We make small off-road machines and sell them through dealers. Contractors and growers ask for a radio-controlled carrier on which they can build their own mower, sprayer or load bed. We want the bare base: a robot chassis on rubber tracks with suspension, ready to drive.

It works outdoors on wet grass, mud and gravel banks, and travels in a van or on a trailer. Customers clamp or weld their own superstructure to the frame, so no hole pattern is fixed. Dealers must be able to replace wearing parts and batteries from ordinary stock. Batteries must stay put on rough ground. The machine must stop if the radio signal is lost, and one switch must cut all drive.

We have a general fabrication shop with cutting, welding, machining and painting, and the usual suppliers of castings, mouldings, rubber, transmissions and electrics.

| Need | Target or limit |
|---|---|
| Volume | 200 a year |
| Payload | 300 kg |
| Own mass with batteries | 120 kg |
| Overall width, for gates | 1,050 mm at most |
| Overall length, for vans | 1,500 mm at most |
| Height of the frame's mounting surface | 230 mm at most |
| Ground clearance, middle 500 mm, springs fully in | 130 mm at least |
| Average ground pressure, laden | 35 kPa at most |
| Wheel travel | 15 mm at least |
| Supply and drive power | 48 V, 2 kW in total |
| Speed on the level | 3.5 km/h at least |
| Slope, laden | short climbs at 15 degrees; no runaway if power fails |
| Cost of parts and making | €2,600 at most |

---

**Loads to design for**

The chassis comes out at about 144 kg, so the laden machine weighs 444 kg, or 4,350 N. A 15 degree bank takes 4,350 x sin 15 = 1,130 N, and soft ground adds about 330 N. Eight road wheel stations carry the weight on level ground: 4,350 / 8 = 540 N each. The frame must also survive all 300 kg set down on the middle of its main cross member.

**Design decisions**

1. **Carry the load between the tracks.** A platform over the tracks would stand near 390 mm, against a limit of 230. I use a ladder, mostly of 40 x 20 mm tube lying flat, on two side beams inside the track loops. Its top is at 202 mm. A folded tub was the alternative, but its floor alone, 1,050 x 730 x 3 mm, weighs 18 kg, and it offers no rail to clamp to. The whole frame and deck weigh about 29.3 kg.

2. **Rib the cross tubes.** With 2,950 N at its middle and no help from its neighbours, the middle tube sees 2,950 x 0.77 / 4 = 568 Nm. On a bare tube's 1,780 mm³ that would be about 320 MPa, and the batteries' weight would add about 20, which leaves nothing for jolts even in S355. So two 25 x 5 mm ribs stand on edge under each of the four cross tubes, with room between them for the tray's nuts. They give the middle tube 4,040 mm³ and bring it down to about 150 MPa. The drives' weight and peak torque add about 140 Nm to the rear tube: (568 + 140) / 4.04 = 175 MPa. Under the same load the narrower front tube reaches about 145 MPa and the short one 95. Cross tubes and ribs are S355, the other frame tubes S235.

3. **Buy a 150 mm track and put five stations over it.** The four level stations span 513 mm, so average pressure is 4,350 / (2 x 150 x 513) = 28 kPa. The first wheel sits 10 mm higher and leads the track over obstacles. Tracks at 770 mm centres keep the width to 950 mm over the axles.

4. **Spring the wheels in pairs.** Each station is a bell crank of two 4 mm S355 plates astride the beam. The upper legs of two mirrored cranks push on the same two level shocks, so the pair shares its load. A separate spring from each wheel to the beam would need eight more anchorages and wouldn't share. Each crank needs 540 x 68 / 74 = 496 N, or 248 N a shock. The front wheel has no partner, so its shock is anchored to two lugs.

5. **Stop the cranks before anything collides.** A polyurethane ring on each crank's axle meets the beam after 16 mm of lift, or 13 mm at the front. The facing wheels of the two pairs then have 4 mm between them, and the pairs' shocks have 6 mm of stroke left. The front cross tube stands 10 mm ahead of the beams; flush with their noses, it would foul the risen front wheel by about 2 mm.

6. **Turn the drive through a right angle.** In-line planetary drives would put two 192 mm motors and two reducers across the 620 mm between the tracks, leaving little for the controller. A catalogue worm gearbox lets each motor lie lengthwise and costs less. Each 1 kW motor gives 3.2 Nm; x 30 x 0.72 = 69 Nm at the sprocket, and 138 Nm for short periods. At a 105 mm pitch radius, both tracks pull 1,320 N continuously and 2,630 N at peak. The bank needs 1,460 N, so short climbs use the peak rating. Eleven teeth at 60 mm pitch and 100 rpm give 3.96 km/h. A worm that is already turning runs back, and shorted motors alone would let the laden machine creep down the bank at an estimated 2 cm/s. So each motor has a 4 Nm spring-applied brake under its rear cap, which current releases. Even if the worm had no friction, the bank would ask only 1,130 / 2 x 0.105 / 30 = 2.0 Nm of it.

7. **Hang the sprocket on the gearbox shaft.** An outboard bearing would need a bracket outside the track. Without one, peak pull plus 600 N in each run puts 2,520 N at 110 mm from the hub. On a 25 mm shaft that is 2,520 x 110 / 1,530 = 181 MPa, far below the yield of quenched and tempered 42CrMo4, about 750. But it reverses at every turn, and fretting at the hub's mouth weakens the steel, so fatigue isn't shown: it has to be worked out, torque included, before release. The shaft has no step there. At rated pull the near 6009 bearing carries 1,860 x 198 / 64 = 5.75 kN from the track and about 0.7 kN from the worm wheel; with a 21 kN rating its life is about (21 / 6.5)³ x 10⁶ / 6,000 = 5,600 hours.

8. **Tension at the idler.** A 40 mm square slider runs in a 45 mm tube. An M12 jack bolt moves it through 40 mm, and track tension keeps it against the bolt.

9. **Let cost choose the batteries.** Four 12 V, 20 Ah lead-acid blocks give 960 Wh and weigh 25 kg. A lithium pack would save roughly 17 kg, but the price aim and dealers' stock favour lead. They stand on a rubber mat in a folded tray with lips on all four sides, and a padded bar on two M6 rods presses them down. Tray screws pass through the frame, with sleeves so that they don't crush its tubes.

10. **Buy what dealers can replace.** Nylon castor wheels with 6201 bearings, scooter-type shocks, tracks, gearboxes, motors and controller are all bought. Axles are M12 studs ground to 11.96 mm, so that the bearings slide on.

**Cables**

The positive lead passes a 63 A breaker, which is fuse and main switch. Each motor's phase and encoder cables run back along its gearbox, tied together, to the controller between the gearboxes. The encoder cable also feeds the brake. Series leads arch over the battery bar. The charging lead has its own 10 A fuse.

**Making, at 200 a year**

- Frame tubes: sawn, drilled where needed, then MIG welded in a jig. Dies for castings wouldn't pay.
- Gussets, lugs, ribs, crank plates, sprockets, gearbox seats, deck and battery bar: laser-cut flat plate.
- Tray and breaker bracket: laser-cut and folded; the tray's corners stay open for this.
- Pivot bosses: turned, welded through the beams, then reamed, because welding moves them.
- Sleeves and spacers: turned from bar or precision tube.
- Drive shafts: turned, milled and ground; the flange is welded on with preheat.
- Axles: bright bar, threaded at both ends, then centreless ground.
- Bump stops: cut from polyurethane tube.
- Steel parts: powder coated or zinc plated. On crank plates, sprockets and drive flanges the clamped seats are masked, as are the reamed bosses and the drive shafts' ground seats.

**Assembly**

1. Weld the frame, ream the bosses and coat it.
2. Fit front shocks, bushes and pivot sleeves.
3. Hang the outer crank plates, thread sleeves and bump stops on from inside, then add outer shocks, inner plates, inner shocks and nuts.
4. Fit road wheels, idler carriers and top rollers.
5. Bolt on gearboxes and motors, then drive shafts and sprockets.
6. Lever on the tracks with the idlers drawn in, then tension them.
7. Fit deck, breaker, controller, tray and batteries. Connect the batteries last.

To change batteries, take off the leads and two nuts. To change a track, slacken one jack bolt.

**Check against the brief**

- Payload 300 kg: met at rest, spread over the rails or set on the middle of any cross tube (at most about 175 MPa against 355, its ends counted as hinged). Jolts on rough ground are to be tested; the cross tubes stand twice the load at rest.
- Mass 120 kg: missed, at about 144 kg (frame 29.3, tracks 20.5, running gear 32.5, drives 32.5, batteries 25, rest 4). Lithium would still leave 144 - 17 = 127 kg without covers, splashproof housing or stop button, so before release the buyer must say whether a machine over 120 kg will do.
- Width: met, 950 mm.
- Length: met, about 1,330 mm with the idlers fully out.
- Mounting height: met, 202 mm.
- Clearance: met, 157 mm under the ribs standing and 138 mm with the stops squeezed.
- Ground pressure: met, 28 kPa on average.
- Wheel travel: met, 19 mm on paired stations and 20 mm at the front.
- Supply and power: met, 48 V and 2 x 1 kW.
- Speed: met, 3.96 km/h at rated motor speed.
- Slope: pull met at peak torque; motor heating to be tested. No runaway: met, as with power cut the brakes hold with 4 Nm each against 2.0 Nm. Stopping from full speed on the bank is to be tested.
- Battery hold-down: to be tested on rough ground.
- Wet grass and mud: missed for the electrics. Breaker, receiver and controller terminals stand open, and the battery carton is card. They need a splashproof housing, which isn't in the model yet.
- Ordinary stock: missed for sprockets, bump stops and the sleeves on which cranks and shocks turn, which are made to drawing. The buyer must say whether dealers can hold them as spares.
- Superstructure: met, as two front rails, each 462 mm long, have free tops to clamp or weld to.
- Radio loss and main switch: provided by controller and breaker; to be tested.
- Volume: suits jig welding and laser cutting.
- Cost: not costed. Worm gearboxes, lead batteries, castor wheels and flat laser parts serve it, but suppliers' prices and the shop's own hours must show before release whether it keeps to €2,600.

Weak spots remain, and two safety needs are missed. There is no separate stop button: before release a latching one within reach must cut the drives and set the brakes. Still to be worked out are a place that no customer's superstructure hides, and how the button breaks the main current. Shaft and sprocket run unguarded; before release they need bolted covers that let mud out. Their shape has to be worked out round the track's horns and the rear wheel's swing, and tried in mud. The model still lacks this stop button and these covers. The sprocket clears the rear cross tube by 3 mm, where mud can pack; sprockets and gearboxes must move back to widen this gap, as the risen rear wheels leave the tube no room to move forward. Motors and batteries rise above the rails, so a full-length deck needs legs. At 2 kW the batteries last under half an hour.

design.py (build123d, millimetres) builds the pieces and their assembly, and ends with product, the parts list, where each made piece names the folder of its shop programs. Its other words: bodies: what moves as one, the first standing still; joins: how the copies of a body hold; joints: a tree, each at 0 in the pose drawn; stops: copies that meet at the end of a range; loops: pins that close a linkage; couples: gears, screws, belts and cables; followers: pushed along until they touch; springs: their two ends; cables: drawn only; order: each copy with the way it comes from, and how far; show: about six seconds of the product at work; carries: the load of its use; yearly: how many are made in a year; spec: the ratings, loads, sizes and flows of such a product; drives: what moves each axis; tools: tool points with their payload. Part 1 of 3:

FILE: design.py
"""Suspended rubber-track robot chassis: 48 V, two worm drives, five sprung wheel stations a side, 300 kg payload.

X runs across, Y forward from the sprocket axis, Z up from the ground.
"""
import math
from collections import defaultdict

from build123d import *


# Fasteners
HEX = {4: (7, 3.2, 5), 6: (10, 5.2, 7), 8: (13, 6.8, 9.2), 10: (16, 8.4, 11.4), 12: (18, 10.8, 14.4)}  # across flats, nut height, lock nut height
FLANGED = {8: (13, 8.1, 18), 10: (15, 9.2, 22.3)}  # DIN 6921: across flats, head height, flange

# Welded frame
TRACK_X = 385  # centre plane of each track and side beam
FRAME_TOP = 202
TUBE_W, TUBE_H = 40, 20  # the ladder's tube lies flat
LIGHT = (2, 3)  # its wall and corner
SLIM_W = 30  # spine, rear bar, front cross tube and roller posts
HEAVY = (3, 4)  # wall and corner of the beams, the sliders and the tubes that carry the gearboxes and the payload
BEAM = 40
BEAM_REAR, BEAM_NOSE = 90, 952
REAR_TUBE_Y, MID_TUBE_Y, SHORT_TUBE_Y = 114, 450, 678
FRONT_TUBE_Y = 947  # slim, and a third of it ahead of the beams, so that the front wheels have room to rise
FRONT_RAIL_X, REAR_RAIL_X, DECK_RAIL_X = 262, 228, 155
SEAT_RAIL_X = 145
BAR_L, BAR_Y = 592, -88
SEAT_T, SEAT_W, SEAT_TOP, SEAT_WINDOW = 8, 115, 188, 56
GUSSET_T, GUSSET_L, GUSSET_OUT, GUSSET_HOLE = 4, 86, 19, 44
INNER_GUSSET_T, WELD_LAND = 5, 6  # the inner gusset, and the land for the weld round the front cross tube's end
LUG_T, LUG_W, LUG_PLAY = 5, 22, 0.2
ANCHOR_Y, ANCHOR_Z = 713, 214  # fixed eye of the front shock
POST_TOP = 316
RIB_L, RIB_H, RIB_T = 500, 25, 5  # two under each cross tube, clear of wheels and tracks
DECK_T, DECK_W, DECK_REAR, DECK_R = 2, 330, -96, 3
SHELF_W = 310  # the deck runs on over cross tube and spine as a level seat for the battery tray
DECK_SCREW_X, DECK_SCREW_Y = 150, 146
PILOT_D, TAPPING_HOLE, DECK_TAP = 3.3, 4.5, 4  # for the deck's screws: 4.2 mm tapping screws in the thin walls, M4 in the thick ones
BEAM_TOP = FRAME_TOP - TUBE_H
TUBE_Z = FRAME_TOP - TUBE_H / 2
DECK_TOP = FRAME_TOP + DECK_T
CROSS_L = 2 * TRACK_X + BEAM
FRONT_TUBE_L = 2 * (TRACK_X - GUSSET_OUT)
SHORT_TUBE_L = 2 * FRONT_RAIL_X - TUBE_W
FRONT_TUBE_REAR = FRONT_TUBE_Y - SLIM_W / 2
FRONT_RAIL_L = FRONT_TUBE_REAR - MID_TUBE_Y - TUBE_W / 2
REAR_RAIL_L = MID_TUBE_Y - REAR_TUBE_Y - TUBE_W
FRONT_SPINE_L = FRONT_TUBE_REAR - SHORT_TUBE_Y - TUBE_W / 2
REAR_SPINE_L = SHORT_TUBE_Y - MID_TUBE_Y - TUBE_W
SEAT_REAR = BAR_Y + TUBE_H / 2
SEAT_L = REAR_TUBE_Y - TUBE_W / 2 - SEAT_REAR
SEAT_X = SEAT_RAIL_X + TUBE_W / 2  # the seat's inner edge
BEAM_L, BEAM_Y = BEAM_NOSE - BEAM_REAR, (BEAM_NOSE + BEAM_REAR) / 2
REAR_RAIL_Y = (MID_TUBE_Y + REAR_TUBE_Y) / 2
REAR_SPINE_Y = (MID_TUBE_Y + SHORT_TUBE_Y) / 2
POST_L = POST_TOP - FRAME_TOP

# Tensioner
IDLER_Y, IDLER_Z = 1071, 263
HOLDER, HOLDER_L = 45, 90
SLIDER, SLIDER_L, SLIDER_NOSE = 40, 200, 20  # the nose stands ahead of the idler axle
PUSH_T, PUSH_H, PUSH_Y = 8, 24, 1005
JACK_L, JACK_PITCH, JACK_NUT_Y = 200, 1.75, 938
TAKE_IN, TAKE_OUT = 32, 8  # the idler's travel each way
JACK_NUTS_Y = (JACK_NUT_Y - 34 * JACK_PITCH, JACK_NUT_Y)  # whole pitches apart, so that their threads run in step
GUSSET_H = IDLER_Z - HOLDER / 2 - BEAM_TOP
JACK_Z = IDLER_Z + HOLDER / 2 + HEX[12][0] / 2

# Suspension: the holes of a crank are measured from its pivot
PIVOT_Z = BEAM_TOP - BEAM / 2
FRONT_PIVOT_Y, PAIRS_Y, PAIR_GAP = 796, (617, 272), 32  # wheels 3 and 4 swing toward each other, and stay 4 apart on their bump stops
CRANK_T, CRANK_GAP = 4, 43
CRANK_AXLE, CRANK_TIE, CRANK_EYE = (68, -61), (58, 30), (51, 74)
CRANK_BOSSES = [((0, 0), 13, 150), (CRANK_AXLE, 16, 200), (CRANK_TIE, 12, 70), (CRANK_EYE, 12, 75)]  # centre, radius, hollow to the next boss
FRONT_LIFT = 8  # the taut track lifts the front crank by this angle
FRONT_DROOP = 2.5  # the front shock is fully open here
BUFFER_D, FRONT_BUFFER_D, BUFFER_L = 50, 35, 42  # bump stops of 95 Shore A polyurethane on the cranks' axles; wheels and shocks have room for 2.5 and 1.5 of squeeze
BOLT_HOLE, BORE_M8 = 8.5, 8.4
FLANGED_BUSH_BORE, FLANGED_BUSH_OD, FLANGED_BUSH_L, FLANGED_BUSH_FLANGE, FLANGED_BUSH_T, FLANGED_BUSH_CH = 14, 16, 12, 22, 1, 0.8
PIVOT_BOSS_D, PIVOT_BOSS_EDGE = 22, 1.5  # welded through the beam; its chamfers take the welds, which are dressed flush
SLEEVE_PLAY, SLEEVE_EDGE = 0.05, 0.3
EYE_L, EYE_D, EYE_BORE, EYE_W, EYE_SPACER_D, EYE_WASHER_T = 24, 26, 14, 23, 16, 2
STATIONS = [(FRONT_PIVOT_Y, 1, FRONT_LIFT), *[(y + way * PAIR_GAP / 2, way, 0) for y in PAIRS_Y for way in (1, -1)]]  # pivot, wheel ahead or behind, angle
SLEEVE_D = FLANGED_BUSH_BORE - SLEEVE_PLAY
EYE_SPACER_L = (CRANK_GAP - EYE_L) / 2

# Nylon castor wheels: diameter, rim width, inside of the rim, spoke width, radius of the pockets' noses
ROAD_WHEEL, IDLER, ROLLER = (150, 34, 57, 11, 17), (190, 36, 74, 14, 12), (125, 32, 42, 0, 0)
WHEEL_WEB, WHEEL_SPOKES, WHEEL_EDGE, WHEEL_CROWN = 6, 6, 6, 0.5
HUB_D, HUB_L, WHEEL_U = 42, 36, 50  # WHEEL_U: from the track's centre plane to a wheel's
BEARING_D, BEARING_W, BEARING_EDGE, HUB_BORE = 32, 10, 0.6, 27  # 6201
AXLE_D, AXLE_L, AXLE_PITCH, AXLE_EDGE, AXLE_PLAY, AXLE_HOLE = 12, 180, 1.75, 1.2, 0.04, 12.3
AXLE_SOCKET, AXLE_SOCKET_L, AXLE_PILOT_L = 6, 7, 9  # a hexagon socket in the inner end
AXLE_WASHER_D, AXLE_WASHER_T = 20, 2  # ISO 7092
SPACER_D, SPACER_BORE, BOSS_BORE = 18, 13, 12.2
ROLLER_Z = 300
AXLE_THREAD = (AXLE_L - HUB_L) / 2 - WHEEL_U  # the seat runs to the face of the outer bearing
BOSS_L = 2 * WHEEL_U - HUB_L
WHEEL_SPACER_L = (BOSS_L - CRANK_GAP) / 2 - CRANK_T
BEARING_SPACER_L = HUB_L - 2 * BEARING_W
CRANK_W = CRANK_GAP + 2 * CRANK_T
EYES_W = CRANK_W + 2 * (EYE_L + 2 * EYE_WASHER_T)  # over both shocks of a pair and their washers
LUGS_W = EYE_L + LUG_PLAY + 2 * LUG_T

# Track, 150 x 60 x 48: depths are measured outward from its inner face
TRACK_W, TRACK_PITCH, TRACK_LINKS, TRACK_T, TREAD_H, TREAD_DRAFT, CORD_DEPTH = 150, 60, 48, 12, 14, 14, 8
STRIP_W, STRIP_T, GROOVE_W, GROOVE_DEPTH = 26, 14.5, 16, 13.3
DRIVE_BAR_D, DRIVE_BAR_DEPTH, HORN_H = 20, 7, 26
MARK_W, MARK_L, MARK_H, SEAM_EVERY = 15, 24, 0.8, 4  # raised crosses between the drive bars, and the mould's seams at every fourth
WHEEL_SINK = 0.6  # the wheels press this far into the rubber
REAR_BOW, FRONT_BOW, TOP_BOW, TOP_BOW_AT = 900, 1100, 800, 98  # radii of the stiff track's free runs; the angle at which the upper one meets the sprocket
TREAD = [(15, 6), (25, 0), (31, 0), (46, 8), (46, 20), (56, 20), (56, 7), (70, -1), (70, -10), (54, -2), (48, -2), (34, -10), (34, -16), (24, -16), (24, -9), (15, -3)]

# Drive: NMRV063 worm gearbox (bore 25 H8, key 8, feet 100 x 85) and 110 mm motor flange (spigot 95, holes on 130)
GEARBOX_X, WORM_Z, RATIO = 219, 63, 30
BOX_HALF, BOX_TOP, BOX_W, BOX_HUB_L, BOX_HUB_D, FOOT_T = 72, 102, 103, 112, 45, 8
FOOT_X, FOOT_Y, FILLER_Y = 85, 100, 8
MOTOR_Y, MOTOR_W, MOTOR_L, MOTOR_CAP_L, MOTOR_FLANGE_T, MOTOR_HOLES, MOTOR_SPIGOT, MOTOR_SHAFT = 127, 110, 142, 50, 15, 92, 95, 19
GLAND_Y, GLAND_Z, GLAND_L = 124, 13, 18
MOTOR_NM, MOTOR_PEAK_NM, MOTOR_RPM, WORM_EFFICIENCY = 3.2, 6.4, 3000, 0.72
TEETH, SPROCKET_D, SPROCKET_T, TOOTH_FLANK, TOOTH_R, TOOTH_PLAY = 11, 218, 8, 32, 14, 0.4
SPROCKET_PCD, SPROCKET_HOLE, SPROCKET_TURN, BOLT_TURN = 90, 10.5, -9, 38
FLANGE_D, FLANGE_T, SPIGOT_D = 116, 8, 22
FLANGE_BORE = SPIGOT_D + 0.3
SHAFT_D, SHAFT_PLAY, SHAFT_EDGE, SHAFT_IN_HUB, SHAFT_TAP_L = 25, 0.04, 1, 110, 20
SHAFT_SPACER_D, SHAFT_SPACER_BORE, SHAFT_SPACER_EDGE = 28, 25.6, 0.2
SHAFT_MOUTH, SPIGOT_EDGE = 9, 2.5  # countersink of the tapped hole; the chamfer that takes the flange's weld
PARALLEL_KEY_B, PARALLEL_KEY_H, PARALLEL_KEY_L, PARALLEL_KEY_CHAMFER, KEY_DEPTH, KEY_AT = 8, 7, 50, 0.3, 4, 55  # DIN 6885 A
END_WASHER_D, END_WASHER_T = 40, 4
SPROCKET_Z = SEAT_TOP + BOX_HALF
CORD_R = TEETH * TRACK_PITCH / (2 * math.pi)
SHANK_L = TRACK_X - SPROCKET_T / 2 - FLANGE_T - GEARBOX_X - BOX_HUB_L / 2
SHAFT_L = SHAFT_IN_HUB + SHANK_L + FLANGE_T - 0.5

# Electrics
CONTROL_W, CONTROL_L, CONTROL_H, SINK_W, SINK_H, CONTROL_Y = 140, 88, 47, 160, 30, -1
CONTROL_HOLES = (150, 60)
POST_PITCH, POST_Z, POST_OUT = 13, 12, 8  # the controller's ten power terminals
PLUG_X, PLUG_Z = 47, 31
BRACKET_T, BRACKET_R, BRACKET_W, BRACKET_H, BRACKET_TOP, BRACKET_L = 1.5, 1.5, 30, 28, 50, 90
BRACKET_HOLES, RAIL_HOLES, RAIL_H = 74, 18, 7.5  # DIN rail TH35
BREAKER_X, BREAKER_Y, BREAKER_L, BREAKER_W = -4, 75, 80, 18
BATTERY_W, BATTERY_L, BATTERY_H, POLE_X, POLE_Y = 77, 181, 170, 24, 76
CARTON_W = 332
CARTON_L, CARTON_H, CARTON_T, CARTON_X, CARTON_Y, FLAP_L = 194, 208, 3, -40, 497, 95
CARTON_FLOOR, CARTON_PLAY = 9, 2  # floor and packing pad are cut away round the tray; their corners stay, shut in under the batteries
TRAY_T, TRAY_R, TRAY_H, TRAY_NOTCH = 1.5, 1.5, 25, 20  # the battery tray, with four lips and open corners
TRAY_SCREW_X, TRAY_SCREW_Y, HOLE_M6, WASHER_M6_T = 100, 564, 6.6, 1.6  # two screws through the middle cross tube, one through the spine
TRAY_SLEEVE_D, TRAY_SLEEVE_L, TRAY_SLEEVE_HOLE = 10, 19, 10.5  # under each screw's nut, through the tube's bottom wall
SPINE_SCREW_Y, HEAD_HOLE = 520, 8.6  # the domed heads of two deck screws locate the tray
MAT_T, MAT_HOLE, MAT_INSET = 8, 14, 2  # its anti-slip mat keeps the batteries off screw heads and nuts
CLAMP_L, CLAMP_W, CLAMP_T = 295, 25, 5  # the flat bar across the batteries
PAD_T, PAD_SQUEEZE = 6, 2  # the sponge strip under the bar
BATTERY_GAP, CLAMP_GAP = 0.5, 7  # between the middle batteries, and within each outer pair, where a clamp rod stands
ROD_L, ROD_BELOW = 210, 11  # M6 threaded rod, and how far it reaches under the tray
FLAPS = (8, 20, 25, 40)  # droop of the right, front, left and rear flap
CHARGE_PLUG, CHARGE_WAY, CHARGE_PITCH = (-24, 258, 310), (0, -0.6, -0.8), 7  # it hangs on its leads
FUSE_X, FUSE_Y, FUSE_L, FUSE_H = -144, 464, 30, 11  # in the charging lead
POLE_W, POLE_H = 14, 2
PHASE_CABLE_D, ENCODER_CABLE_D, TIE_W, TIE_T = 11, 7, 3.6, 1.2
BUNDLE = (PHASE_CABLE_D + ENCODER_CABLE_D) / 2  # between the two cables of a motor where they are tied
LUG_REACH, LUG_RING_T, LUG_BARREL, RECEIVER_Y = 24, 1, 7, 6
CASE_Z, CASE_REAR, RAIL_Z = DECK_TOP + SINK_H, CONTROL_Y - CONTROL_L / 2, DECK_TOP + BRACKET_H + RAIL_H
CLAMP_X = BATTERY_W + (BATTERY_GAP + CLAMP_GAP) / 2  # from the tray's middle to each clamp rod
BATTERIES_X = [CARTON_X + s * CLAMP_X + t * (BATTERY_W + CLAMP_GAP) / 2 for s in (1, -1) for t in (1, -1)]
TRAY_W, TRAY_L = BATTERIES_X[0] - BATTERIES_X[-1] + BATTERY_W, BATTERY_L  # between the lips: the size over the lids, which leaves the cases 0.5 a side
BATTERY_Z = DECK_TOP + TRAY_T + MAT_T
CLAMP_Z = BATTERY_Z + BATTERY_H + PAD_T - PAD_SQUEEZE  # the bar's underside
POLE_Z = BATTERY_Z + BATTERY_H + POLE_H

UP = (Align.CENTER, Align.CENTER, Align.MIN)
DOWN = (Align.CENTER, Align.CENTER, Align.MAX)


# ---------------------------------------------------------------- geometry of the running gear

def polar(r, degrees):
    return Vector(r * math.cos(math.radians(degrees)), r * math.sin(math.radians(degrees)))


def bearing_of(v):
    return math.degrees(math.atan2(v.Y, v.X))


def crank_point(station, hole, lift=None):
    """(y, z) of a crank's hole, at the crank's own angle or at another."""
    y, way, angle = station
    v = Vector(hole).rotate(Axis.Z, angle if lift is None else lift)
    return y + way * v.X, PIVOT_Z + v.Y


# The tie sleeve comes down on the beam at this crank angle
DROOP = math.degrees(math.asin((BEAM / 2 + SLEEVE_D / 2) / math.hypot(*CRANK_TIE))) - bearing_of(Vector(CRANK_TIE))
# and the bump stops come up under it at these
BUMP, FRONT_BUMP = (-math.degrees(math.asin((BEAM + d) / 2 / math.hypot(*CRANK_AXLE))) - bearing_of(Vector(CRANK_AXLE)) for d in (BUFFER_D, FRONT_BUFFER_D))


def pair_span(lift, other=0):
    """From eye to eye of a pair's shock."""
    return Vector(crank_point(STATIONS[1], CRANK_EYE, lift)) - Vector(crank_point(STATIONS[2], CRANK_EYE, other))


def front_span(lift):
    return Vector(crank_point(STATIONS[0], CRANK_EYE, lift)) - Vector(ANCHOR_Y, ANCHOR_Z)


# Shocks: length as it stands, closed and open; spring's diameter and wire; its coils, and how many of these are wound close
PAIR_SHOCK = (pair_span(0).length, 94, 142, 43, 5, 7, 3)  # both cranks on their bump stops close it to 100
FRONT_SHOCK = (front_span(FRONT_LIFT).length, 103, front_span(FRONT_DROOP).length, 40, 5.5, 7, 0)  # the bump stop closes it to 114
PAIR_SWING = [round(-BUMP, 2), round(-DROOP, 2)]  # about the damper's eye
FRONT_SWING = [round(bearing_of(front_span(lift)) - bearing_of(front_span(FRONT_LIFT)), 2) for lift in (FRONT_DROOP, FRONT_BUMP)]
SPRING_FROM, SPRING_SHORT, CLOSE_PITCH = 30, 20, 7.5  # the spring's seats, from the body's eye and from the rod's


def bow(a, b, r):
    """The arc of radius r that a free run takes from wheel a to wheel b."""
    (p, rp), (q, rq) = a, b
    span = (q - p).length
    return p + polar(r - rp, bearing_of(q - p) + math.degrees(math.acos(((r - rp) ** 2 + span ** 2 - (r - rq) ** 2) / (2 * (r - rp) * span)))), r


def track_loop():
    """The track's inner face, from the sprocket's axis: (centre, radius, normal where it runs on, normal where it runs off) for each of its arcs."""
    circle = lambda y, z, wheel: (Vector(y, z - SPROCKET_Z), wheel[0] / 2)
    sprocket, idler, roller = (Vector(), CORD_R - CORD_DEPTH), circle(IDLER_Y, IDLER_Z, IDLER), circle(MID_TUBE_Y, ROLLER_Z, ROLLER)
    first, second, last = (circle(*crank_point(STATIONS[k], CRANK_AXLE), ROAD_WHEEL) for k in (0, 1, 4))
    arcs = [sprocket, bow(sprocket, last, REAR_BOW), last, second, first, bow(first, idler, FRONT_BOW), idler, roller, (polar(sprocket[1] - TOP_BOW, TOP_BOW_AT), TOP_BOW)]
    off = [bearing_of(b - a) - math.degrees(math.acos(round((ra - rb) / (b - a).length, 10))) for (a, ra), (b, rb) in zip(arcs, arcs[1:] + arcs[:1])]
    return [(c, r, off[k - 1], off[k - 1] + (off[k] - off[k - 1]) % 360) for k, (c, r) in enumerate(arcs)]


def track_links(ahead=0.0):
    """A frame on the inner face at each link, or so many pitches ahead of it: X across, Z outward."""
    loop, runs = track_loop(), []
    for (c, r, on, off), (c2, r2, on2, _) in zip(loop, loop[1:] + loop[:1]):
        runs.append((math.radians(off - on) * (r + CORD_DEPTH), c, c, r, r, on, off))
        runs.append(((c2 + polar(r2, on2) - c - polar(r, off)).length, c, c2, r, r2, off, off))
    pitch = sum(run[0] for run in runs) / TRACK_LINKS
    first = math.radians((SPROCKET_TURN - loop[0][2]) % 360 % (360 / TEETH)) * CORD_R
    for k in range(TRACK_LINKS):
        s = (first + (k + ahead) * pitch) % (TRACK_LINKS * pitch)
        for length, c, c2, r, r2, on, off in runs:
            if s <= length:
                t = s / length
                normal = on + t * (off - on)
                yield Location(Plane(c + (c2 - c) * t + polar(r + (r2 - r) * t, normal), x_dir=(0, 0, 1), z_dir=polar(1, normal)))
                break
            s -= length


# ---------------------------------------------------------------- sections

def tube_section(w, h, wall, r):
    with BuildSketch() as section:
        RectangleRounded(w, h, r)
        RectangleRounded(w - 2 * wall, h - 2 * wall, r - wall, mode=Mode.SUBTRACT)
    return section.sketch


def sawn_tube(w, h, length, gauge=LIGHT, pilots=(), pilot=PILOT_D, bore=None, bolts=()):
    """A length of tube along Z. pilots: (x, z) of screw holes in its top wall; bore: (diameter, z) of a hole through both sides; bolts: z of M6 holes in its top wall, each over a sleeve's hole in the bottom one."""
    with BuildPart() as tube:
        extrude(tube_section(w, h, *gauge), amount=length / 2, both=True)
        for x, z in pilots:
            with Locations(Location((x, h / 2, z), (90, 0, 0))):
                Cylinder(pilot / 2, 3 * gauge[0], mode=Mode.SUBTRACT)
        if bore:
            with Locations(Location((0, 0, bore[1]), (0, 90, 0))):
                Cylinder(bore[0] / 2, w, mode=Mode.SUBTRACT)
        for z in bolts:
            with Locations(Location((0, 0, z), (90, 0, 0))):
                Cylinder(HOLE_M6 / 2, h, align=DOWN, mode=Mode.SUBTRACT)
                Cylinder(TRAY_SLEEVE_HOLE / 2, h, align=UP, mode=Mode.SUBTRACT)
    return tube.part


def turned(*points):
    """A solid of revolution about Z through (r, z) points."""
    with BuildPart() as part:
        with BuildSketch(Plane.XZ):
            Polygon(*points, align=None)
        revolve(axis=Axis.Z)
    return part.part


def ring(d, bore, length, edge=0.0):
    """A sleeve that stands on z = 0."""
    with BuildPart() as sleeve:
        with BuildSketch():
            Circle(d / 2)
            Circle(bore / 2, mode=Mode.SUBTRACT)
        extrude(amount=length)
        if edge:
            chamfer([e for e in sleeve.edges().filter_by(GeomType.CIRCLE) if e.radius > bore / 2 + 0.1], edge)
    return sleeve.part


# ---------------------------------------------------------------- frame

def make_side_beam():
    with BuildPart() as beam:
        extrude(tube_section(BEAM, BEAM, *HEAVY), amount=BEAM_L / 2, both=True)
        with BuildSketch(Plane.YZ):  # for the pivot bosses
            with Locations(*[(0, y - BEAM_Y) for y, _, _ in STATIONS]):
                Circle(PIVOT_BOSS_D / 2)
        extrude(amount=BEAM, both=True, mode=Mode.SUBTRACT)
    return beam.part


def make_pivot_boss():
    """Ties the beam's two walls and carries both bushes of a crank over their whole length; reamed H7 after welding"""
    return ring(PIVOT_BOSS_D, FLANGED_BUSH_OD, BEAM, PIVOT_BOSS_EDGE)


MID_TUBE_PILOTS = [(0, -DECK_SCREW_X), (0, DECK_SCREW_X)]
MID_TUBE_BOLTS = [-TRAY_SCREW_X, TRAY_SCREW_X]
REAR_SPINE_PILOTS, REAR_SPINE_BOLTS = [(0, SPINE_SCREW_Y - REAR_SPINE_Y)], [TRAY_SCREW_Y - REAR_SPINE_Y]
DECK_RAIL_PILOTS = [(0, DECK_SCREW_Y - REAR_RAIL_Y)]
POST_BORE = (SPACER_D, ROLLER_Z - FRAME_TOP - POST_L / 2)
SLIDER_BORE = (SPACER_D, SLIDER_L / 2 - SLIDER_NOSE)


def make_rear_cross_tube():
    return sawn_tube(TUBE_W, TUBE_H, CROSS_L, HEAVY)


def make_middle_cross_tube():
    return sawn_tube(TUBE_W, TUBE_H, CROSS_L, HEAVY, pilots=MID_TUBE_PILOTS, pilot=DECK_TAP, bolts=MID_TUBE_BOLTS)


def make_front_cross_tube():
    return sawn_tube(SLIM_W, TUBE_H, FRONT_TUBE_L, HEAVY)


def make_short_cross_tube():
    return sawn_tube(TUBE_W, TUBE_H, SHORT_TUBE_L)


def make_front_rail():
    return sawn_tube(TUBE_W, TUBE_H, FRONT_RAIL_L)


def make_rear_rail():
    return sawn_tube(TUBE_W, TUBE_H, REAR_RAIL_L)


def make_deck_rail():
    return sawn_tube(TUBE_W, TUBE_H, REAR_RAIL_L, pilots=DECK_RAIL_PILOTS)


def make_seat_rail():
    return sawn_tube(TUBE_W, TUBE_H, SEAT_L, HEAVY)


def make_front_spine():
    return sawn_tube(SLIM_W, TUBE_H, FRONT_SPINE_L)


def make_rear_spine():
    return sawn_tube(SLIM_W, TUBE_H, REAR_SPINE_L, pilots=REAR_SPINE_PILOTS, bolts=REAR_SPINE_BOLTS)


def make_rear_bar():
    return sawn_tube(TUBE_H, SLIM_W, BAR_L, HEAVY, pilots=[(0, 0)], pilot=DECK_TAP)


def make_roller_post():
    return sawn_tube(SLIM_W, SLIM_W, POST_L, bore=POST_BORE)


def make_idler_holder():
    return sawn_tube(HOLDER, HOLDER, HOLDER_L)


def make_idler_slider():
    return sawn_tube(SLIDER, SLIDER, SLIDER_L, HEAVY, bore=SLIDER_BORE)


def make_gearbox_seat():
    """Origin under the gearbox's axis; the left one is turned over."""
    with BuildPart() as seat:
        with BuildSketch():
            with Locations((SEAT_X - GEARBOX_X, SEAT_REAR)):
                Rectangle(SEAT_W, SEAT_L, align=Align.MIN)
            with GridLocations(FOOT_X, FOOT_Y, 2, 2):
                Circle(BOLT_HOLE / 2, mode=Mode.SUBTRACT)
            Circle(SEAT_WINDOW / 2, mode=Mode.SUBTRACT)
        extrude(amount=SEAT_T)
    return seat.part


def make_gusset():
    with BuildPart() as gusset:
        with BuildSketch():
            Rectangle(GUSSET_L, GUSSET_H)
            Circle(GUSSET_HOLE / 2, mode=Mode.SUBTRACT)
        extrude(amount=GUSSET_T)
    return gusset.part


def make_inner_gusset():
    """Origin on the beam's nose. It has no window, and reaches forward to close the front cross tube's end"""
    reach = FRONT_TUBE_Y + SLIM_W / 2 + WELD_LAND - BEAM_NOSE
    with BuildPart() as gusset:
        with BuildSketch() as outline:
            Polygon((-GUSSET_L, 0), (0, 0), (0, -TUBE_H), (reach, -WELD_LAND), (reach, TUBE_H + WELD_LAND), (0, GUSSET_H), (-GUSSET_L, GUSSET_H), align=None)
            fillet(outline.vertices().group_by(Axis.X)[-1], WELD_LAND)
        extrude(amount=INNER_GUSSET_T)
    return gusset.part


def make_shock_lug():
    with BuildPart() as lug:
        with BuildSketch():
            Circle(LUG_W / 2)
            Rectangle(LUG_W, ANCHOR_Z - BEAM_TOP, align=(Align.CENTER, Align.MAX))
            Circle(BOLT_HOLE / 2, mode=Mode.SUBTRACT)
        extrude(amount=LUG_T)
    return lug.part


def make_push_plate():
    """As wide as the slider, so that the jack bolt's push goes into its side walls."""
    with BuildPart() as plate:
        with BuildSketch() as outline:
            Rectangle(SLIDER, PUSH_H, align=(Align.CENTER, Align.MIN))
            fillet(outline.vertices().group_by(Axis.Y)[-1], PUSH_T)
        extrude(amount=PUSH_T)
    return plate.part


def make_cross_rib():
    """Stands on edge under a cross tube, with its top edge at y = 0; its ends run out"""
    end, run = RIB_L / 2, RIB_H - RIB_T
    with BuildPart() as rib:
        with BuildSketch():
            Polygon((-end, 0), (-end, -RIB_T), (run - end, -RIB_H), (end - run, -RIB_H), (end, -RIB_T), (end, 0), align=None)
        extrude(amount=RIB_T / 2, both=True)
    return rib.part


def make_axle_boss():
    return ring(SPACER_D, BOSS_BORE, BOSS_L, SLEEVE_EDGE)


DECK_SCREWS = [*[(s * DECK_RAIL_X, DECK_SCREW_Y) for s in (1, -1)], (0, SPINE_SCREW_Y)]
DECK_TAPS = [(0, BAR_Y), *[(s * DECK_SCREW_X, MID_TUBE_Y) for s in (1, -1)]]
CONTROL_SCREWS = [(s * CONTROL_HOLES[0] / 2, CONTROL_Y + t * CONTROL_HOLES[1] / 2) for s in (1, -1) for t in (1, -1)]
BRACKET_SCREWS = [(BREAKER_X + s * BRACKET_HOLES / 2, BREAKER_Y) for s in (1, -1)]
TRAY_SCREWS = [*[(x, MID_TUBE_Y) for x in MID_TUBE_BOLTS], (0, TRAY_SCREW_Y)]
TRAY_HOLES = [(x - CARTON_X, y - CARTON_Y) for x, y in TRAY_SCREWS]  # these and the next two from the tray's middle
CLAMP_HOLES = [(s * CLAMP_X, 0) for s in (1, -1)]
HEAD_HOLES = [(x - CARTON_X, y - CARTON_Y) for x, y in (DECK_TAPS[-1], DECK_SCREWS[-1])]


def make_deck():
    with BuildPart() as deck:
        with BuildSketch() as outline:
            with Locations((0, DECK_REAR)):
                Rectangle(DECK_W, MID_TUBE_Y + TUBE_W / 2 - DECK_REAR, align=(Align.CENTER, Align.MIN))
            with Locations((CARTON_X, MID_TUBE_Y)):
                Rectangle(SHELF_W, TUBE_W)
            with Locations((0, CARTON_Y)):
                Rectangle(SLIM_W, CARTON_L)
            fillet(outline.vertices(), DECK_R)
            with Locations(*DECK_TAPS, *DECK_SCREWS, *CONTROL_SCREWS, *BRACKET_SCREWS):
                Circle(TAPPING_HOLE / 2, mode=Mode.SUBTRACT)
            with Locations(*TRAY_SCREWS):
                Circle(HOLE_M6 / 2, mode=Mode.SUBTRACT)
        extrude(amount=DECK_T)
    return deck.part


def tray_outline(reach, hole=HOLE_M6, head_hole=HEAD_HOLE):
    """The tray's floor with its holes: a cross whose arms end this far beyond the inside of the lips."""
    with BuildSketch() as outline:
        Rectangle(TRAY_W + 2 * reach, TRAY_L - 2 * TRAY_NOTCH)
        Rectangle(TRAY_W - 2 * TRAY_NOTCH, TRAY_L + 2 * reach)
        fillet(outline.vertices(), DECK_R)
        for spots, d in ((TRAY_HOLES + CLAMP_HOLES, hole), (HEAD_HOLES, head_hole)):
            with Locations(*spots):
                Circle(d / 2, mode=Mode.SUBTRACT)
    return outline.sketch


def make_battery_tray():
    """It lies on the deck, is screwed through the frame, and its lips stop the batteries on all four sides"""
    with BuildPart() as tray:
        for plane, inside, width in ((Plane.XZ, TRAY_W, TRAY_L), (Plane.YZ, TRAY_L, TRAY_W)):
            with BuildSketch(plane) as channel:
                Rectangle(inside + 2 * TRAY_T, TRAY_H, align=(Align.CENTER, Align.MIN))
                with Locations((0, TRAY_T)):
                    Rectangle(inside, TRAY_H, align=(Align.CENTER, Align.MIN), mode=Mode.SUBTRACT)
                fillet(channel.vertices().group_by(Axis.Y)[1], TRAY_R)
                fillet(channel.vertices().group_by(Axis.Y)[0], TRAY_R + TRAY_T)
            extrude(amount=width / 2 - TRAY_NOTCH, both=True)
        corners = tray.edges().filter_by(lambda e: abs(e.length - TRAY_T) < 0.01).group_by(Axis.Z)
        fillet(corners[0] + corners[-1], DECK_R)
        with BuildSketch():
            with Locations(*TRAY_HOLES, *CLAMP_HOLES):
                Circle(HOLE_M6 / 2)
            with Locations(*HEAD_HOLES):
                Circle(HEAD_HOLE / 2)
        extrude(amount=TRAY_T, mode=Mode.SUBTRACT)
    return tray.part


def make_tray_sleeve():
    """It bears on the inside of a tube's top wall, so that the tray's screw can't crush the tube"""
    return ring(TRAY_SLEEVE_D, HOLE_M6, TRAY_SLEEVE_L, SLEEVE_EDGE)


def clamp_outline():
    with BuildSketch() as outline:
        RectangleRounded(CLAMP_L, CLAMP_W, DECK_R)
        with Locations(*CLAMP_HOLES):
            Circle(HOLE_M6 / 2, mode=Mode.SUBTRACT)
    return outline.sketch


def make_battery_bar():
    """It presses all four batteries into the tray, midway between their poles and below the carton's rim"""
    with BuildPart() as bar:
        extrude(clamp_outline(), amount=CLAMP_T)
    return bar.part


def make_breaker_bracket():
    """A top hat that lifts the breaker's lever clear of the controller."""
    out, t = BRACKET_TOP / 2, BRACKET_T
    with BuildPart() as bracket:
        with BuildSketch(Plane.XZ) as hat:
            Polygon((0, BRACKET_H - t), (out - t, BRACKET_H - t), (out - t, 0), (BRACKET_L / 2, 0), (BRACKET_L / 2, t), (out, t), (out, BRACKET_H), (0, BRACKET_H), align=None)
            for corners, r in (([(out - t, BRACKET_H - t), (out, t)], BRACKET_R), ([(out, BRACKET_H), (out - t, 0)], BRACKET_R + t)):
                fillet([v for v in hat.vertices() if any(math.dist((v.X, v.Y), c) < 0.01 for c in corners)], r)
            mirror(about=Plane.YZ)
        extrude(amount=BRACKET_W / 2, both=True)
        with BuildSketch():
            with GridLocations(BRACKET_HOLES, 0, 2, 1):
                Circle(TAPPING_HOLE / 2)
            with GridLocations(0, RAIL_HOLES, 1, 2):
                Circle(TAPPING_HOLE / 2)
        extrude(amount=BRACKET_H, mode=Mode.SUBTRACT)
    return bracket.part


# ---------------------------------------------------------------- suspension

def make_crank_plate():
    """Four round bosses, joined by hollow edges."""
    bosses = [(Vector(c), r, hollow) for c, r, hollow in CRANK_BOSSES]
    hollows = []
    for (a, ra, r), (b, rb, _) in zip(bosses, bosses[1:] + bosses[:1]):
        span = (b - a).length
        centre = a + polar(ra + r, bearing_of(b - a) - math.degrees(math.acos(((ra + r) ** 2 + span ** 2 - (rb + r) ** 2) / (2 * (ra + r) * span))))
        hollows.append((centre + (a - centre).normalized() * r, centre + (b - centre).normalized() * r, r))
    with BuildPart() as plate:
        with BuildSketch():
            with BuildLine():
                for k, (start, end, r) in enumerate(hollows):
                    RadiusArc(start, end, r)
                    centre, boss, _ = bosses[k]
                    on, off = bearing_of(hollows[k - 1][1] - centre), bearing_of(start - centre)
                    CenterArc(centre, boss, on, (off - on) % 360)
            make_face()
            with Locations((0, 0), CRANK_TIE, CRANK_EYE):
                Circle(BOLT_HOLE / 2, mode=Mode.SUBTRACT)
            with Locations(CRANK_AXLE):
                Circle(AXLE_HOLE / 2, mode=Mode.SUBTRACT)
        extrude(amount=CRANK_T)
    return plate.part


def make_crank_sleeve():
    """Keeps a crank's plates apart at pivot, tie and eye; at the pivot it is the journal."""
    return ring(SLEEVE_D, BOLT_HOLE, CRANK_GAP, SLEEVE_EDGE)


def make_eye_sleeve():
    return ring(SLEEVE_D, BOLT_HOLE, EYE_L, SLEEVE_EDGE)


def make_eye_spacer():
    return ring(EYE_SPACER_D, BOLT_HOLE, EYE_SPACER_L, SLEEVE_EDGE)


def make_axle_spacer():
    return ring(SPACER_D, SPACER_BORE, CRANK_GAP, SLEEVE_EDGE)


def make_bump_stop():
    """Sits on the axle spacer, between the plates, and meets the beam before a wheel meets anything or a shock closes"""
    return ring(BUFFER_D, SPACER_D, BUFFER_L)


def make_front_bump_stop():
    return ring(FRONT_BUFFER_D, SPACER_D, BUFFER_L)


def make_wheel_spacer():
    return ring(SPACER_D, SPACER_BORE, WHEEL_SPACER_L, SLEEVE_EDGE)


def make_axle():
    """A stud with M12-6g at both ends, ground over seat and crests alike so that the 6201 bearings slide on. A key in the socket holds it while the nuts are run on."""
    end = AXLE_L / 2
    with BuildPart() as axle:
        Cylinder((AXLE_D - AXLE_PLAY) / 2, AXLE_L)
        chamfer(axle.edges().filter_by(GeomType.CIRCLE), AXLE_EDGE)
        with BuildSketch(Plane.XY.offset(-end)):
            RegularPolygon(AXLE_SOCKET / 2, 6, major_radius=False)
        extrude(amount=AXLE_SOCKET_L, mode=Mode.SUBTRACT)
        with Locations((0, 0, -end)):  # the pilot hole leaves room for the chips
            Cylinder(AXLE_SOCKET / 2, AXLE_PILOT_L, align=UP, mode=Mode.SUBTRACT)
    return axle.part


# ---------------------------------------------------------------- drive

def make_sprocket():
    seat, root = DRIVE_BAR_D / 2 + TOOTH_PLAY, CORD_R - CORD_DEPTH + DRIVE_BAR_DEPTH + TOOTH_PLAY
    with BuildSketch() as gap:  # a round seat for the track's drive bar, with open flanks
        centre = Vector(root, 0)
        flanks = [(centre + polar(seat, s * (90 + TOOTH_FLANK)), polar(DRIVE_BAR_D, s * TOOTH_FLANK)) for s in (-1, 1)]
        with Locations(centre):
            Circle(seat)
        Polygon(flanks[0][0], flanks[0][0] + flanks[0][1], flanks[1][0] + flanks[1][1], flanks[1][0], align=None)
    with BuildPart() as sprocket:
        with BuildSketch() as outline:
            Circle(SPROCKET_D / 2)
            with PolarLocations(0, TEETH):
                add(gap.sketch, mode=Mode.SUBTRACT)
            fillet([v for v in outline.vertices() if abs(math.hypot(v.X, v.Y) - SPROCKET_D / 2) < 0.01], TOOTH_R)
            with PolarLocations(SPROCKET_PCD / 2, 4, BOLT_TURN):
                Circle(SPROCKET_HOLE / 2, mode=Mode.SUBTRACT)
        extrude(amount=SPROCKET_T)
    return sprocket.part


def make_drive_flange():
    with BuildPart() as flange:
        with BuildSketch():
            Circle(FLANGE_D / 2)
            Circle(FLANGE_BORE / 2, mode=Mode.SUBTRACT)
            with PolarLocations(SPROCKET_PCD / 2, 4, BOLT_TURN):
                Circle(SPROCKET_HOLE / 2, mode=Mode.SUBTRACT)
        extrude(amount=FLANGE_T)
    return flange.part


def make_drive_shaft():
    """z = 0 is the inner end, tapped M8. It suits the gearbox's 25 H8 bore and DIN 6885 key, and has no step where the track's pull bends it."""
    seat, spigot, mouth = (SHAFT_D - SHAFT_PLAY) / 2, SPIGOT_D / 2, SHAFT_MOUTH / 2
    with BuildPart() as shaft:
        with BuildSketch(Plane.XZ):
            Polygon((0, 0), (seat - SHAFT_EDGE, 0), (seat, SHAFT_EDGE), (seat, SHAFT_IN_HUB + SHANK_L), (spigot, SHAFT_IN_HUB + SHANK_L), (spigot, SHAFT_L - SPIGOT_EDGE), (spigot - SPIGOT_EDGE, SHAFT_L), (0, SHAFT_L), align=None)
        revolve(axis=Axis.Z)
        add(turned((0, 0), (mouth, 0), (4, (mouth - 4) * 3 ** 0.5), (4, SHAFT_TAP_L), (3.4, SHAFT_TAP_L), (3.4, SHAFT_TAP_L + 4), (0, SHAFT_TAP_L + 6)), mode=Mode.SUBTRACT)
        with BuildSketch(Plane.YZ.offset(SHAFT_D / 2 - KEY_DEPTH)):
            with Locations((0, KEY_AT)):
                SlotOverall(PARALLEL_KEY_L, PARALLEL_KEY_B, rotation=90)
        extrude(amount=PARALLEL_KEY_H, mode=Mode.SUBTRACT)
    return shaft.part

def make_shaft_spacer():
    """The end bolt clamps it between the gearbox's hub and the flange, which sets the sprocket in line with the track."""
    return ring(SHAFT_SPACER_D, SHAFT_SPACER_BORE, SHANK_L, SHAFT_SPACER_EDGE)


def make_end_washer():
    return ring(END_WASHER_D, BOLT_HOLE, END_WASHER_T)


# ---------------------------------------------------------------- bought: wheels, track and shocks

def castor_wheel(d, width, inside, spoke, nose):
    """Solid rim, web and hub, alike on both faces, with a bearing seat in each end of the hub."""
    r, side, hub, end, web = d / 2, width / 2, HUB_D / 2, HUB_L / 2, WHEEL_WEB / 2
    dish_out, dish_in = (side - 8, side - 2) if spoke else (web, web + 2)
    with BuildPart() as wheel:
        with BuildSketch(Plane.XZ) as section:
            Polygon((HUB_BORE / 2, 0), (r, 0), (r - WHEEL_CROWN, side), (inside, side), (inside - 1.5, dish_out), (hub + 0.5, dish_in), (hub, end),
                    (BEARING_D / 2, end), (BEARING_D / 2, end - BEARING_W), (HUB_BORE / 2, end - BEARING_W), align=None)
            for corner, radius in (((r - WHEEL_CROWN, side), WHEEL_EDGE), ((inside, side), 3)):
                fillet(section.vertices().sort_by_distance(corner)[0], radius)
            mirror(about=Plane.XZ)
        revolve(axis=Axis.Z)
        if spoke:  # six pockets in each face leave the spokes between them
            half = 180 / WHEEL_SPOKES
            with BuildSketch(Plane.XY.offset(web), mode=Mode.PRIVATE) as outline:
                Circle(inside - 2.5)
                apex = Vector((spoke / 2 + 0.5) / math.sin(math.radians(half)), 0)
                Polygon(apex, apex + polar(d, -half), apex + polar(d, half), align=None, mode=Mode.INTERSECT)
                fillet(outline.vertices().sort_by(Axis.X)[0], nose)
                fillet(outline.vertices().sort_by(Axis.X)[-2:], 3)
            pocket = extrude(outline.sketch, amount=side, dir=(0, 0, 1), taper=-2, mode=Mode.PRIVATE)
            with PolarLocations(0, WHEEL_SPOKES):
                add(pocket, mode=Mode.SUBTRACT)
                add(pocket, rotation=(180, 0, 0), mode=Mode.SUBTRACT)
    return wheel.part


def wheel_core():
    """What the axle clamps: the inner rings of both bearings and the distance tube between them."""
    with BuildPart() as core:
        with Locations((0, 0, BEARING_SPACER_L / 2), (0, 0, -HUB_L / 2)):
            add(inner_ring(AXLE_D, BEARING_D, BEARING_W))
        with Locations((0, 0, -BEARING_SPACER_L / 2)):
            add(ring(SPACER_D, SPACER_BORE, BEARING_SPACER_L))
    return core.part


def tread_block():
    """A zigzag block with flat, drafted flanks; its foot is sunk in the band."""
    sunk, crown = 4, [Vector(p) for p in TREAD]
    spread = (TREAD_H + sunk) * math.tan(math.radians(TREAD_DRAFT))
    out = [(b - a).normalized().rotate(Axis.Z, 90) for a, b in zip(crown[-1:] + crown, crown)]
    top = [p + Vector(0, 0, TRACK_T + TREAD_H) for p in crown]
    foot = [p + (u + v) * spread / (1 + u.dot(v)) + Vector(0, 0, TRACK_T - sunk) for p, u, v in zip(crown, out, out[1:] + out[:1])]
    sides = [[foot[k - 1], foot[k], top[k], top[k - 1]] for k in range(len(crown))]
    return Solid(Shell([Face(Wire.make_polygon(corners)) for corners in (top, foot, *sides)])).fix()


def make_track():
    """Z runs across. Steel cores and cords are moulded in"""
    loop, links, between = track_loop(), list(track_links()), list(track_links(0.5))

    def band(inner, outer):
        with BuildSketch() as section:
            for depth, mode in ((outer, Mode.ADD), (inner, Mode.SUBTRACT)):
                with BuildLine():
                    for (c, r, on, off), (c2, r2, on2, _) in zip(loop, loop[1:] + loop[:1]):
                        CenterArc(c, r + depth, on, off - on)
                        start, end = c + polar(r + depth, off), c2 + polar(r2 + depth, on2)
                        if (end - start).length > 1:
                            Line(start, end)
                make_face(mode=mode)
        return section.sketch

    with BuildPart() as link:
        add(tread_block())
        with BuildSketch(Plane.YZ):  # guide horn
            Polygon((-15, 2), (-6, -HORN_H), (6, -HORN_H), (15, 2), align=None)
        horn = extrude(amount=TRACK_W / 2, mode=Mode.PRIVATE)
        with BuildSketch(Plane.XZ):
            Polygon((8.5, 2), (10, -HORN_H), (18, -HORN_H), (27.5, 2), align=None)
        add(horn & extrude(amount=TRACK_PITCH / 2, both=True, mode=Mode.PRIVATE))
        add(link.part, rotation=(0, 0, 180))
        with Locations((0, 0, DRIVE_BAR_DEPTH)):
            Cylinder(DRIVE_BAR_D / 2, GROOVE_W + 4, rotation=(0, 90, 0))
    with BuildPart() as mark:
        with BuildSketch(Plane.XY.offset(STRIP_T + MARK_H)):
            Polygon((0, MARK_L / 4), (MARK_W / 2, MARK_L / 2), (MARK_W / 5, 0), (MARK_W / 2, -MARK_L / 2), (0, -MARK_L / 4), align=None)
            mirror(about=Plane.YZ)
        extrude(amount=GROOVE_DEPTH - STRIP_T - MARK_H + 0.2)
    with BuildPart() as seam:
        with Locations((0, 0, TRACK_T)), GridLocations((TRACK_W + STRIP_W) / 2 - 2, 0, 2, 1):
            Box((TRACK_W - STRIP_W) / 2, 1, 2 * MARK_H)
    with BuildPart() as track:
        extrude(band(-WHEEL_SINK, TRACK_T), amount=TRACK_W / 2, both=True)
        extrude(band(1, STRIP_T), amount=STRIP_W / 2, both=True)
        extrude(band(-1, GROOVE_DEPTH), amount=GROOVE_W / 2, both=True, mode=Mode.SUBTRACT)
        with Locations(*links):
            add(link.part)
        with Locations(*between):
            add(mark.part)
        with Locations(*between[::SEAM_EVERY]):
            add(seam.part)
        split(bisect_by=Plane((0, -SPROCKET_Z - 0.01, 0), z_dir=(0, 1, 0)))  # the ground flattens the blocks that roll onto it
    return track.part


def shock_eye():
    with BuildPart() as eye:
        with BuildSketch(Plane.YZ):
            Circle(EYE_D / 2)
            Circle(EYE_BORE / 2, mode=Mode.SUBTRACT)
        extrude(amount=EYE_W / 2, both=True)
        chamfer([e for e in eye.edges().filter_by(GeomType.CIRCLE) if e.radius > EYE_BORE / 2 + 1], 1.5)
    return eye.part


DAMPER_FLOOR, PISTON_L, GUIDE_L = 15, 5, 5


def shock_body(length, closed, open_, spring, *winding):
    """Eye, damper tube and notched preload collar, along Z."""
    roof = DAMPER_FLOOR + PISTON_L + open_ - closed
    with BuildPart() as body:
        add(shock_eye())
        add(turned((0, 10), (7, 10), (11, 14), (11, roof + GUIDE_L), (4.05, roof + GUIDE_L), (4.05, roof), (8.05, roof), (8.05, DAMPER_FLOOR), (0, DAMPER_FLOOR)))
        with BuildSketch(Plane.XY.offset(SPRING_FROM)):
            Circle(spring / 2)
            Circle(10, mode=Mode.SUBTRACT)
            with PolarLocations(spring / 2, 6):
                Rectangle(4, 5, mode=Mode.SUBTRACT)
        extrude(amount=-6)
    return body.part


def shock_rod(length, closed, open_, spring, *winding):
    """Piston, rod, spring seat and eye. The seat's skirt centres the spring and passes over the damper tube."""
    piston, seat = DAMPER_FLOOR + length - closed, length - SPRING_SHORT
    with BuildPart() as rod:
        with Locations((0, 0, length)):
            add(shock_eye())
        add(turned((0, piston), (8, piston), (8, piston + PISTON_L), (4, piston + PISTON_L), (4, seat), (11.5, seat), (11.5, seat - 4), (14, seat - 4), (14, seat),
                   (spring / 2 - 1, seat), (spring / 2 - 1, seat + 2), (11, seat + 5), (7, seat + 5), (7, length - 10), (0, length - 10)))
    return rod.part


def shock_spring(length, closed, open_, spring, wire, coils, close):
    """The close coils lie at the collar; when they shut, the spring gets stiffer."""
    wide = (length - SPRING_FROM - SPRING_SHORT - wire - close * CLOSE_PITCH) / (coils - close)
    turns = [k / 12 for k in range(12 * coils + 1)]
    with BuildPart() as coil:
        with BuildLine() as path:
            Spline([polar((spring - wire) / 2, 360 * t) + Vector(0, 0, SPRING_FROM + wire / 2 + min(t, close) * CLOSE_PITCH + max(t - close, 0) * wide) for t in turns])
        with BuildSketch(Plane(path.line @ 0, z_dir=path.line % 0)):
            Circle(wire / 2)
        sweep(is_frenet=True)
    return coil.part


# ---------------------------------------------------------------- bought: worm gearbox (Z is the output axis, X points to the motor, Y up)

COVER_FROM, COVER_SCREW_R = 40, 65
OUT_BEARING_Z, OUT_SEAL_Z = 24, 42  # 6009 and 45 x 65 x 10
WORM_REAR, WORM_FRONT, WORM_SEAL = -62, 52, 72  # 6205, 6007 and 35 x 52 x 8
WORM_D = 28.5


def side_face():
    """The 80 mm spigot and eight M8 holes on 95, as on both sides of the gearbox."""
    with BuildPart() as face:
        with BuildSketch(Plane.XY.offset(COVER_FROM + 2)):
            Circle(46)
            with PolarLocations(47.5, 8):
                Circle(7)
                Polygon((-5, -16), (4, -5.7), (4, 5.7), (-5, 16), align=None)
                Circle(3.4, mode=Mode.SUBTRACT)
        extrude(amount=8)
        with BuildSketch(Plane.XY.offset(COVER_FROM + 10)):  # cored out on both sides of each hole
            with PolarLocations(47.5, 8):
                for v in (1, -1):
                    Polygon((-5.5, 5 * v), (1.5, 5.5 * v), (-6.5, 13.5 * v), align=None)
        extrude(amount=-3, mode=Mode.SUBTRACT)
        with Locations((0, 0, COVER_FROM + 2)):
            Cylinder(40, 11, align=UP)
        with Locations((0, 0, COVER_FROM + 11)):  # groove in the spigot's face
            add(ring(75, 71, 2), mode=Mode.SUBTRACT)
    return face.part


def make_gearbox_housing():
    worm_axis = Plane((0, WORM_Z, 0), x_dir=(0, 0, 1), z_dir=(1, 0, 0))
    middle = (BOX_TOP - BOX_HALF) / 2
    with BuildPart() as housing:
        with Locations((0, middle + 1)):
            Box(2 * BOX_HALF - 20, BOX_TOP + BOX_HALF - 14, 64)
        with Locations((0, 48)):
            Box(2 * BOX_HALF - 22, 90, 2 * COVER_FROM - 2)
        with Locations((0, 0, COVER_FROM)):
            Cylinder(62, 2 * COVER_FROM + 4, align=DOWN)
            with PolarLocations(COVER_SCREW_R - 1, 8, 22.5):
                Cylinder(7.5, 14, align=DOWN)
        add(side_face(), rotation=(180, 0, 0))
        for z in (-1, 1):  # the edge ribs, and a pair of feet at each corner
            with BuildSketch(Plane.XY.offset(z * 30)):
                with Locations((0, middle)):
                    Rectangle(2 * BOX_HALF - 5, BOX_TOP + BOX_HALF - 5)
                    Rectangle(2 * BOX_HALF - 15, BOX_TOP + BOX_HALF - 15, mode=Mode.SUBTRACT)
            extrude(amount=z * 19)
            with BuildSketch(Plane.XY.offset(z * 37)):  # a channel runs along each rib
                with Locations((0, middle)):
                    Rectangle(2 * BOX_HALF, BOX_TOP + BOX_HALF)
                    Rectangle(2 * BOX_HALF - 10, BOX_TOP + BOX_HALF - 10, mode=Mode.SUBTRACT)
            extrude(amount=z * 9, mode=Mode.SUBTRACT)
            with BuildSketch(Plane.XY.offset(z * 33)):
                with Locations((0, middle)):
                    Rectangle(2 * BOX_HALF, BOX_TOP + BOX_HALF)
                    Rectangle(2 * (BOX_HALF - FOOT_T), BOX_TOP + BOX_HALF - 2 * FOOT_T, mode=Mode.SUBTRACT)
                    Rectangle(2 * BOX_HALF - 76, 200, mode=Mode.SUBTRACT)
                    Rectangle(200, BOX_TOP + BOX_HALF - 76, mode=Mode.SUBTRACT)
            extrude(amount=z * (BOX_W / 2 - 33))
        for face in (Plane((0, BOX_TOP, 0), x_dir=(1, 0, 0), z_dir=(0, 1, 0)), Plane((0, -BOX_HALF, 0), x_dir=(1, 0, 0), z_dir=(0, -1, 0))):
            with BuildSketch(face):
                with GridLocations(FOOT_Y, FOOT_X, 2, 2):
                    Circle(BOLT_HOLE / 2)
            extrude(amount=-FOOT_T - 2, mode=Mode.SUBTRACT)
        with BuildSketch(Plane((0, BOX_TOP, 0), x_dir=(1, 0, 0), z_dir=(0, 1, 0))):
            with GridLocations(128, FOOT_X, 2, 2):
                Rectangle(9, 11)
            with GridLocations(79, FOOT_X, 2, 2):
                Rectangle(5, 11)
        extrude(amount=-4, mode=Mode.SUBTRACT)
        rear = Plane((-BOX_HALF, middle, 0), x_dir=(0, 0, 1), z_dir=(-1, 0, 0))
        with BuildSketch(rear):
            with GridLocations(FOOT_X, 130, 2, 2):
                Circle(BOLT_HOLE / 2)
        extrude(amount=-FOOT_T - 2, mode=Mode.SUBTRACT)
        with BuildSketch(rear):
            with GridLocations(FOOT_X, 156, 2, 2):
                Rectangle(11, 10)
            with GridLocations(FOOT_X, 109, 2, 2):
                Rectangle(11, 5)
        extrude(amount=-4, mode=Mode.SUBTRACT)
        with Locations((2.5 - BOX_HALF, BOX_TOP - 1)):  # cross rib between the upper rear feet
            Box(14, 12, 68, align=(Align.MIN, Align.MAX, Align.CENTER))
        with BuildSketch():  # cooling fins on top and low on the rear face
            with Locations((0, BOX_TOP - 5)):
                Rectangle(112, 8)
        fin = extrude(amount=1.2, both=True, mode=Mode.PRIVATE)
        with Locations(*[(0, 0, 9 * k - 22.5) for k in range(6)]):
            add(fin)
        with BuildSketch():
            Polygon((-60, -64), (-50, -64), (-50, -70), (-71, -70), (-71, -28), (-60, -16), align=None)
        fin = extrude(amount=1.2, both=True, mode=Mode.PRIVATE)
        with Locations(*[(0, 0, 9 * k) for k in range(-2, 3)]):
            add(fin)
        with Locations((-63, -6)):  # rating plate's pad
            Box(8, 26, 40)
        with BuildSketch(Plane((-60, 22, 0), z_dir=(-1, 0, 0))):  # blind drain boss
            Circle(10)
            Circle(6, mode=Mode.SUBTRACT)
        extrude(amount=8)
        with BuildSketch(Plane((FILLER_Y, BOX_TOP - 10, 0), z_dir=(0, 1, 0))):  # filler boss
            Circle(13)
        extrude(amount=9)
        with BuildSketch(worm_axis.offset(-BOX_HALF)):  # ring round the worm's cap, with four tapped ears
            Circle(29.5)
            with GridLocations(49, 49, 2, 2):
                Circle(7)
                Circle(3.2, mode=Mode.SUBTRACT)
        extrude(amount=12)
        with BuildSketch(worm_axis.offset(48)):  # neck and motor flange
            Circle(34)
        extrude(amount=30)
        with BuildSketch(worm_axis.offset(78)):
            Circle(36)
        with BuildSketch(worm_axis.offset(MOTOR_Y - MOTOR_FLANGE_T)):
            Circle(47)
        loft()
        with BuildSketch(Plane.XZ.offset(-WORM_Z)):  # a web on each side of the neck
            Polygon((60, -38), (MOTOR_Y - MOTOR_FLANGE_T, -52), (MOTOR_Y - MOTOR_FLANGE_T, 52), (60, 38), align=None)
        extrude(amount=2.5, both=True)
        with BuildSketch(worm_axis.offset(MOTOR_Y)):
            RectangleRounded(MOTOR_W, MOTOR_W, 8)
            with GridLocations(MOTOR_HOLES, MOTOR_HOLES, 2, 2):
                Circle(4.5, mode=Mode.SUBTRACT)
        extrude(amount=-MOTOR_FLANGE_T)
        with Locations(worm_axis):  # the worm's room and seats
            add(turned((0, -BOX_HALF), (26, -BOX_HALF), (26, WORM_REAR + 15), (22, WORM_REAR + 15), (22, WORM_FRONT), (31, WORM_FRONT), (31, WORM_FRONT + 14), (26, WORM_FRONT + 14),
                       (26, WORM_SEAL + 10), (38, MOTOR_Y - 12), (MOTOR_SPIGOT / 2, MOTOR_Y - 4), (MOTOR_SPIGOT / 2, MOTOR_Y), (0, MOTOR_Y)), mode=Mode.SUBTRACT)
        add(turned((0, -60), (32.5, -60), (32.5, -OUT_BEARING_Z - 16), (37.5, -OUT_BEARING_Z - 16), (37.5, -OUT_BEARING_Z), (55, -OUT_BEARING_Z), (55, COVER_FROM), (0, COVER_FROM)), mode=Mode.SUBTRACT)
        with Locations((0, 0, COVER_FROM)):  # room for the side cover
            Cylinder(62, 20, align=UP, mode=Mode.SUBTRACT)
            with PolarLocations(COVER_SCREW_R - 1, 8, 22.5):
                Cylinder(7.5, 20, align=UP, mode=Mode.SUBTRACT)
    return housing.part


def make_gearbox_cover():
    with BuildPart() as cover:
        add(turned((0, OUT_BEARING_Z), (55, OUT_BEARING_Z), (55, COVER_FROM), (61, COVER_FROM), (61, COVER_FROM + 3), (50, COVER_FROM + 6), (0, COVER_FROM + 6)))
        with Locations((0, 0, COVER_FROM)), PolarLocations(COVER_SCREW_R - 1, 8, 22.5):
            Cylinder(7, 4, align=UP)
        with Locations((0, 0, COVER_FROM + 4)), PolarLocations(COVER_SCREW_R - 1, 8, 22.5):
            Cylinder(5.2, 4, align=UP, mode=Mode.SUBTRACT)
        add(side_face())
        add(turned((0, 0), (37.5, 0), (37.5, OUT_BEARING_Z + 16), (32.5, OUT_BEARING_Z + 16), (32.5, 60), (0, 60)), mode=Mode.SUBTRACT)
    return cover.part


def socket_head(d, height):
    """The head of a socket screw that comes fitted in a bought unit."""
    with BuildPart() as head:
        Cylinder(d / 2, height, align=UP)
        chamfer(head.edges().sort_by(Axis.Z)[-1], d / 15)
        with BuildSketch(Plane.XY.offset(height)):
            RegularPolygon(d / 4, 6, major_radius=False)
        extrude(amount=-0.6 * height, mode=Mode.SUBTRACT)
    return head.part


def make_worm():
    """Hollow at the motor's end."""
    r, pitch = WORM_D / 2 - 0.2, math.pi * (2 * WORM_Z - WORM_D) / RATIO
    thread = [p for k in range(-2, 3) for p in ((r, k * pitch - 2.8), (r - 3.8, k * pitch - 1.4), (r - 3.8, k * pitch + 1.4), (r, k * pitch + 2.8))]
    with BuildPart() as worm:
        add(turned((0, WORM_REAR), (12.5, WORM_REAR), (12.5, WORM_REAR + 15), (r, WORM_REAR + 15), *thread, (r, WORM_FRONT - 6), (20, WORM_FRONT - 4), (20, WORM_FRONT),
                   (17.5, WORM_FRONT), (17.5, MOTOR_Y - 6), (MOTOR_SHAFT / 2 + 0.01, MOTOR_Y - 6), (MOTOR_SHAFT / 2 + 0.01, MOTOR_Y - 44), (0, MOTOR_Y - 44)))
        with Locations((MOTOR_SHAFT / 2, 0, MOTOR_Y - 44)):
            Box(5.6, 6, 40, align=UP, mode=Mode.SUBTRACT)
    return worm.part


def make_worm_wheel():
    r = WORM_Z - WORM_D / 2
    with BuildPart() as wheel:
        with BuildSketch():
            Circle(r)
            Circle(35, mode=Mode.SUBTRACT)
            with PolarLocations(r, RATIO):
                Polygon((1, -3), (1, 3), (-4, 1.2), (-4, -1.2), align=None, mode=Mode.SUBTRACT)
        extrude(amount=12, both=True)
    return wheel.part
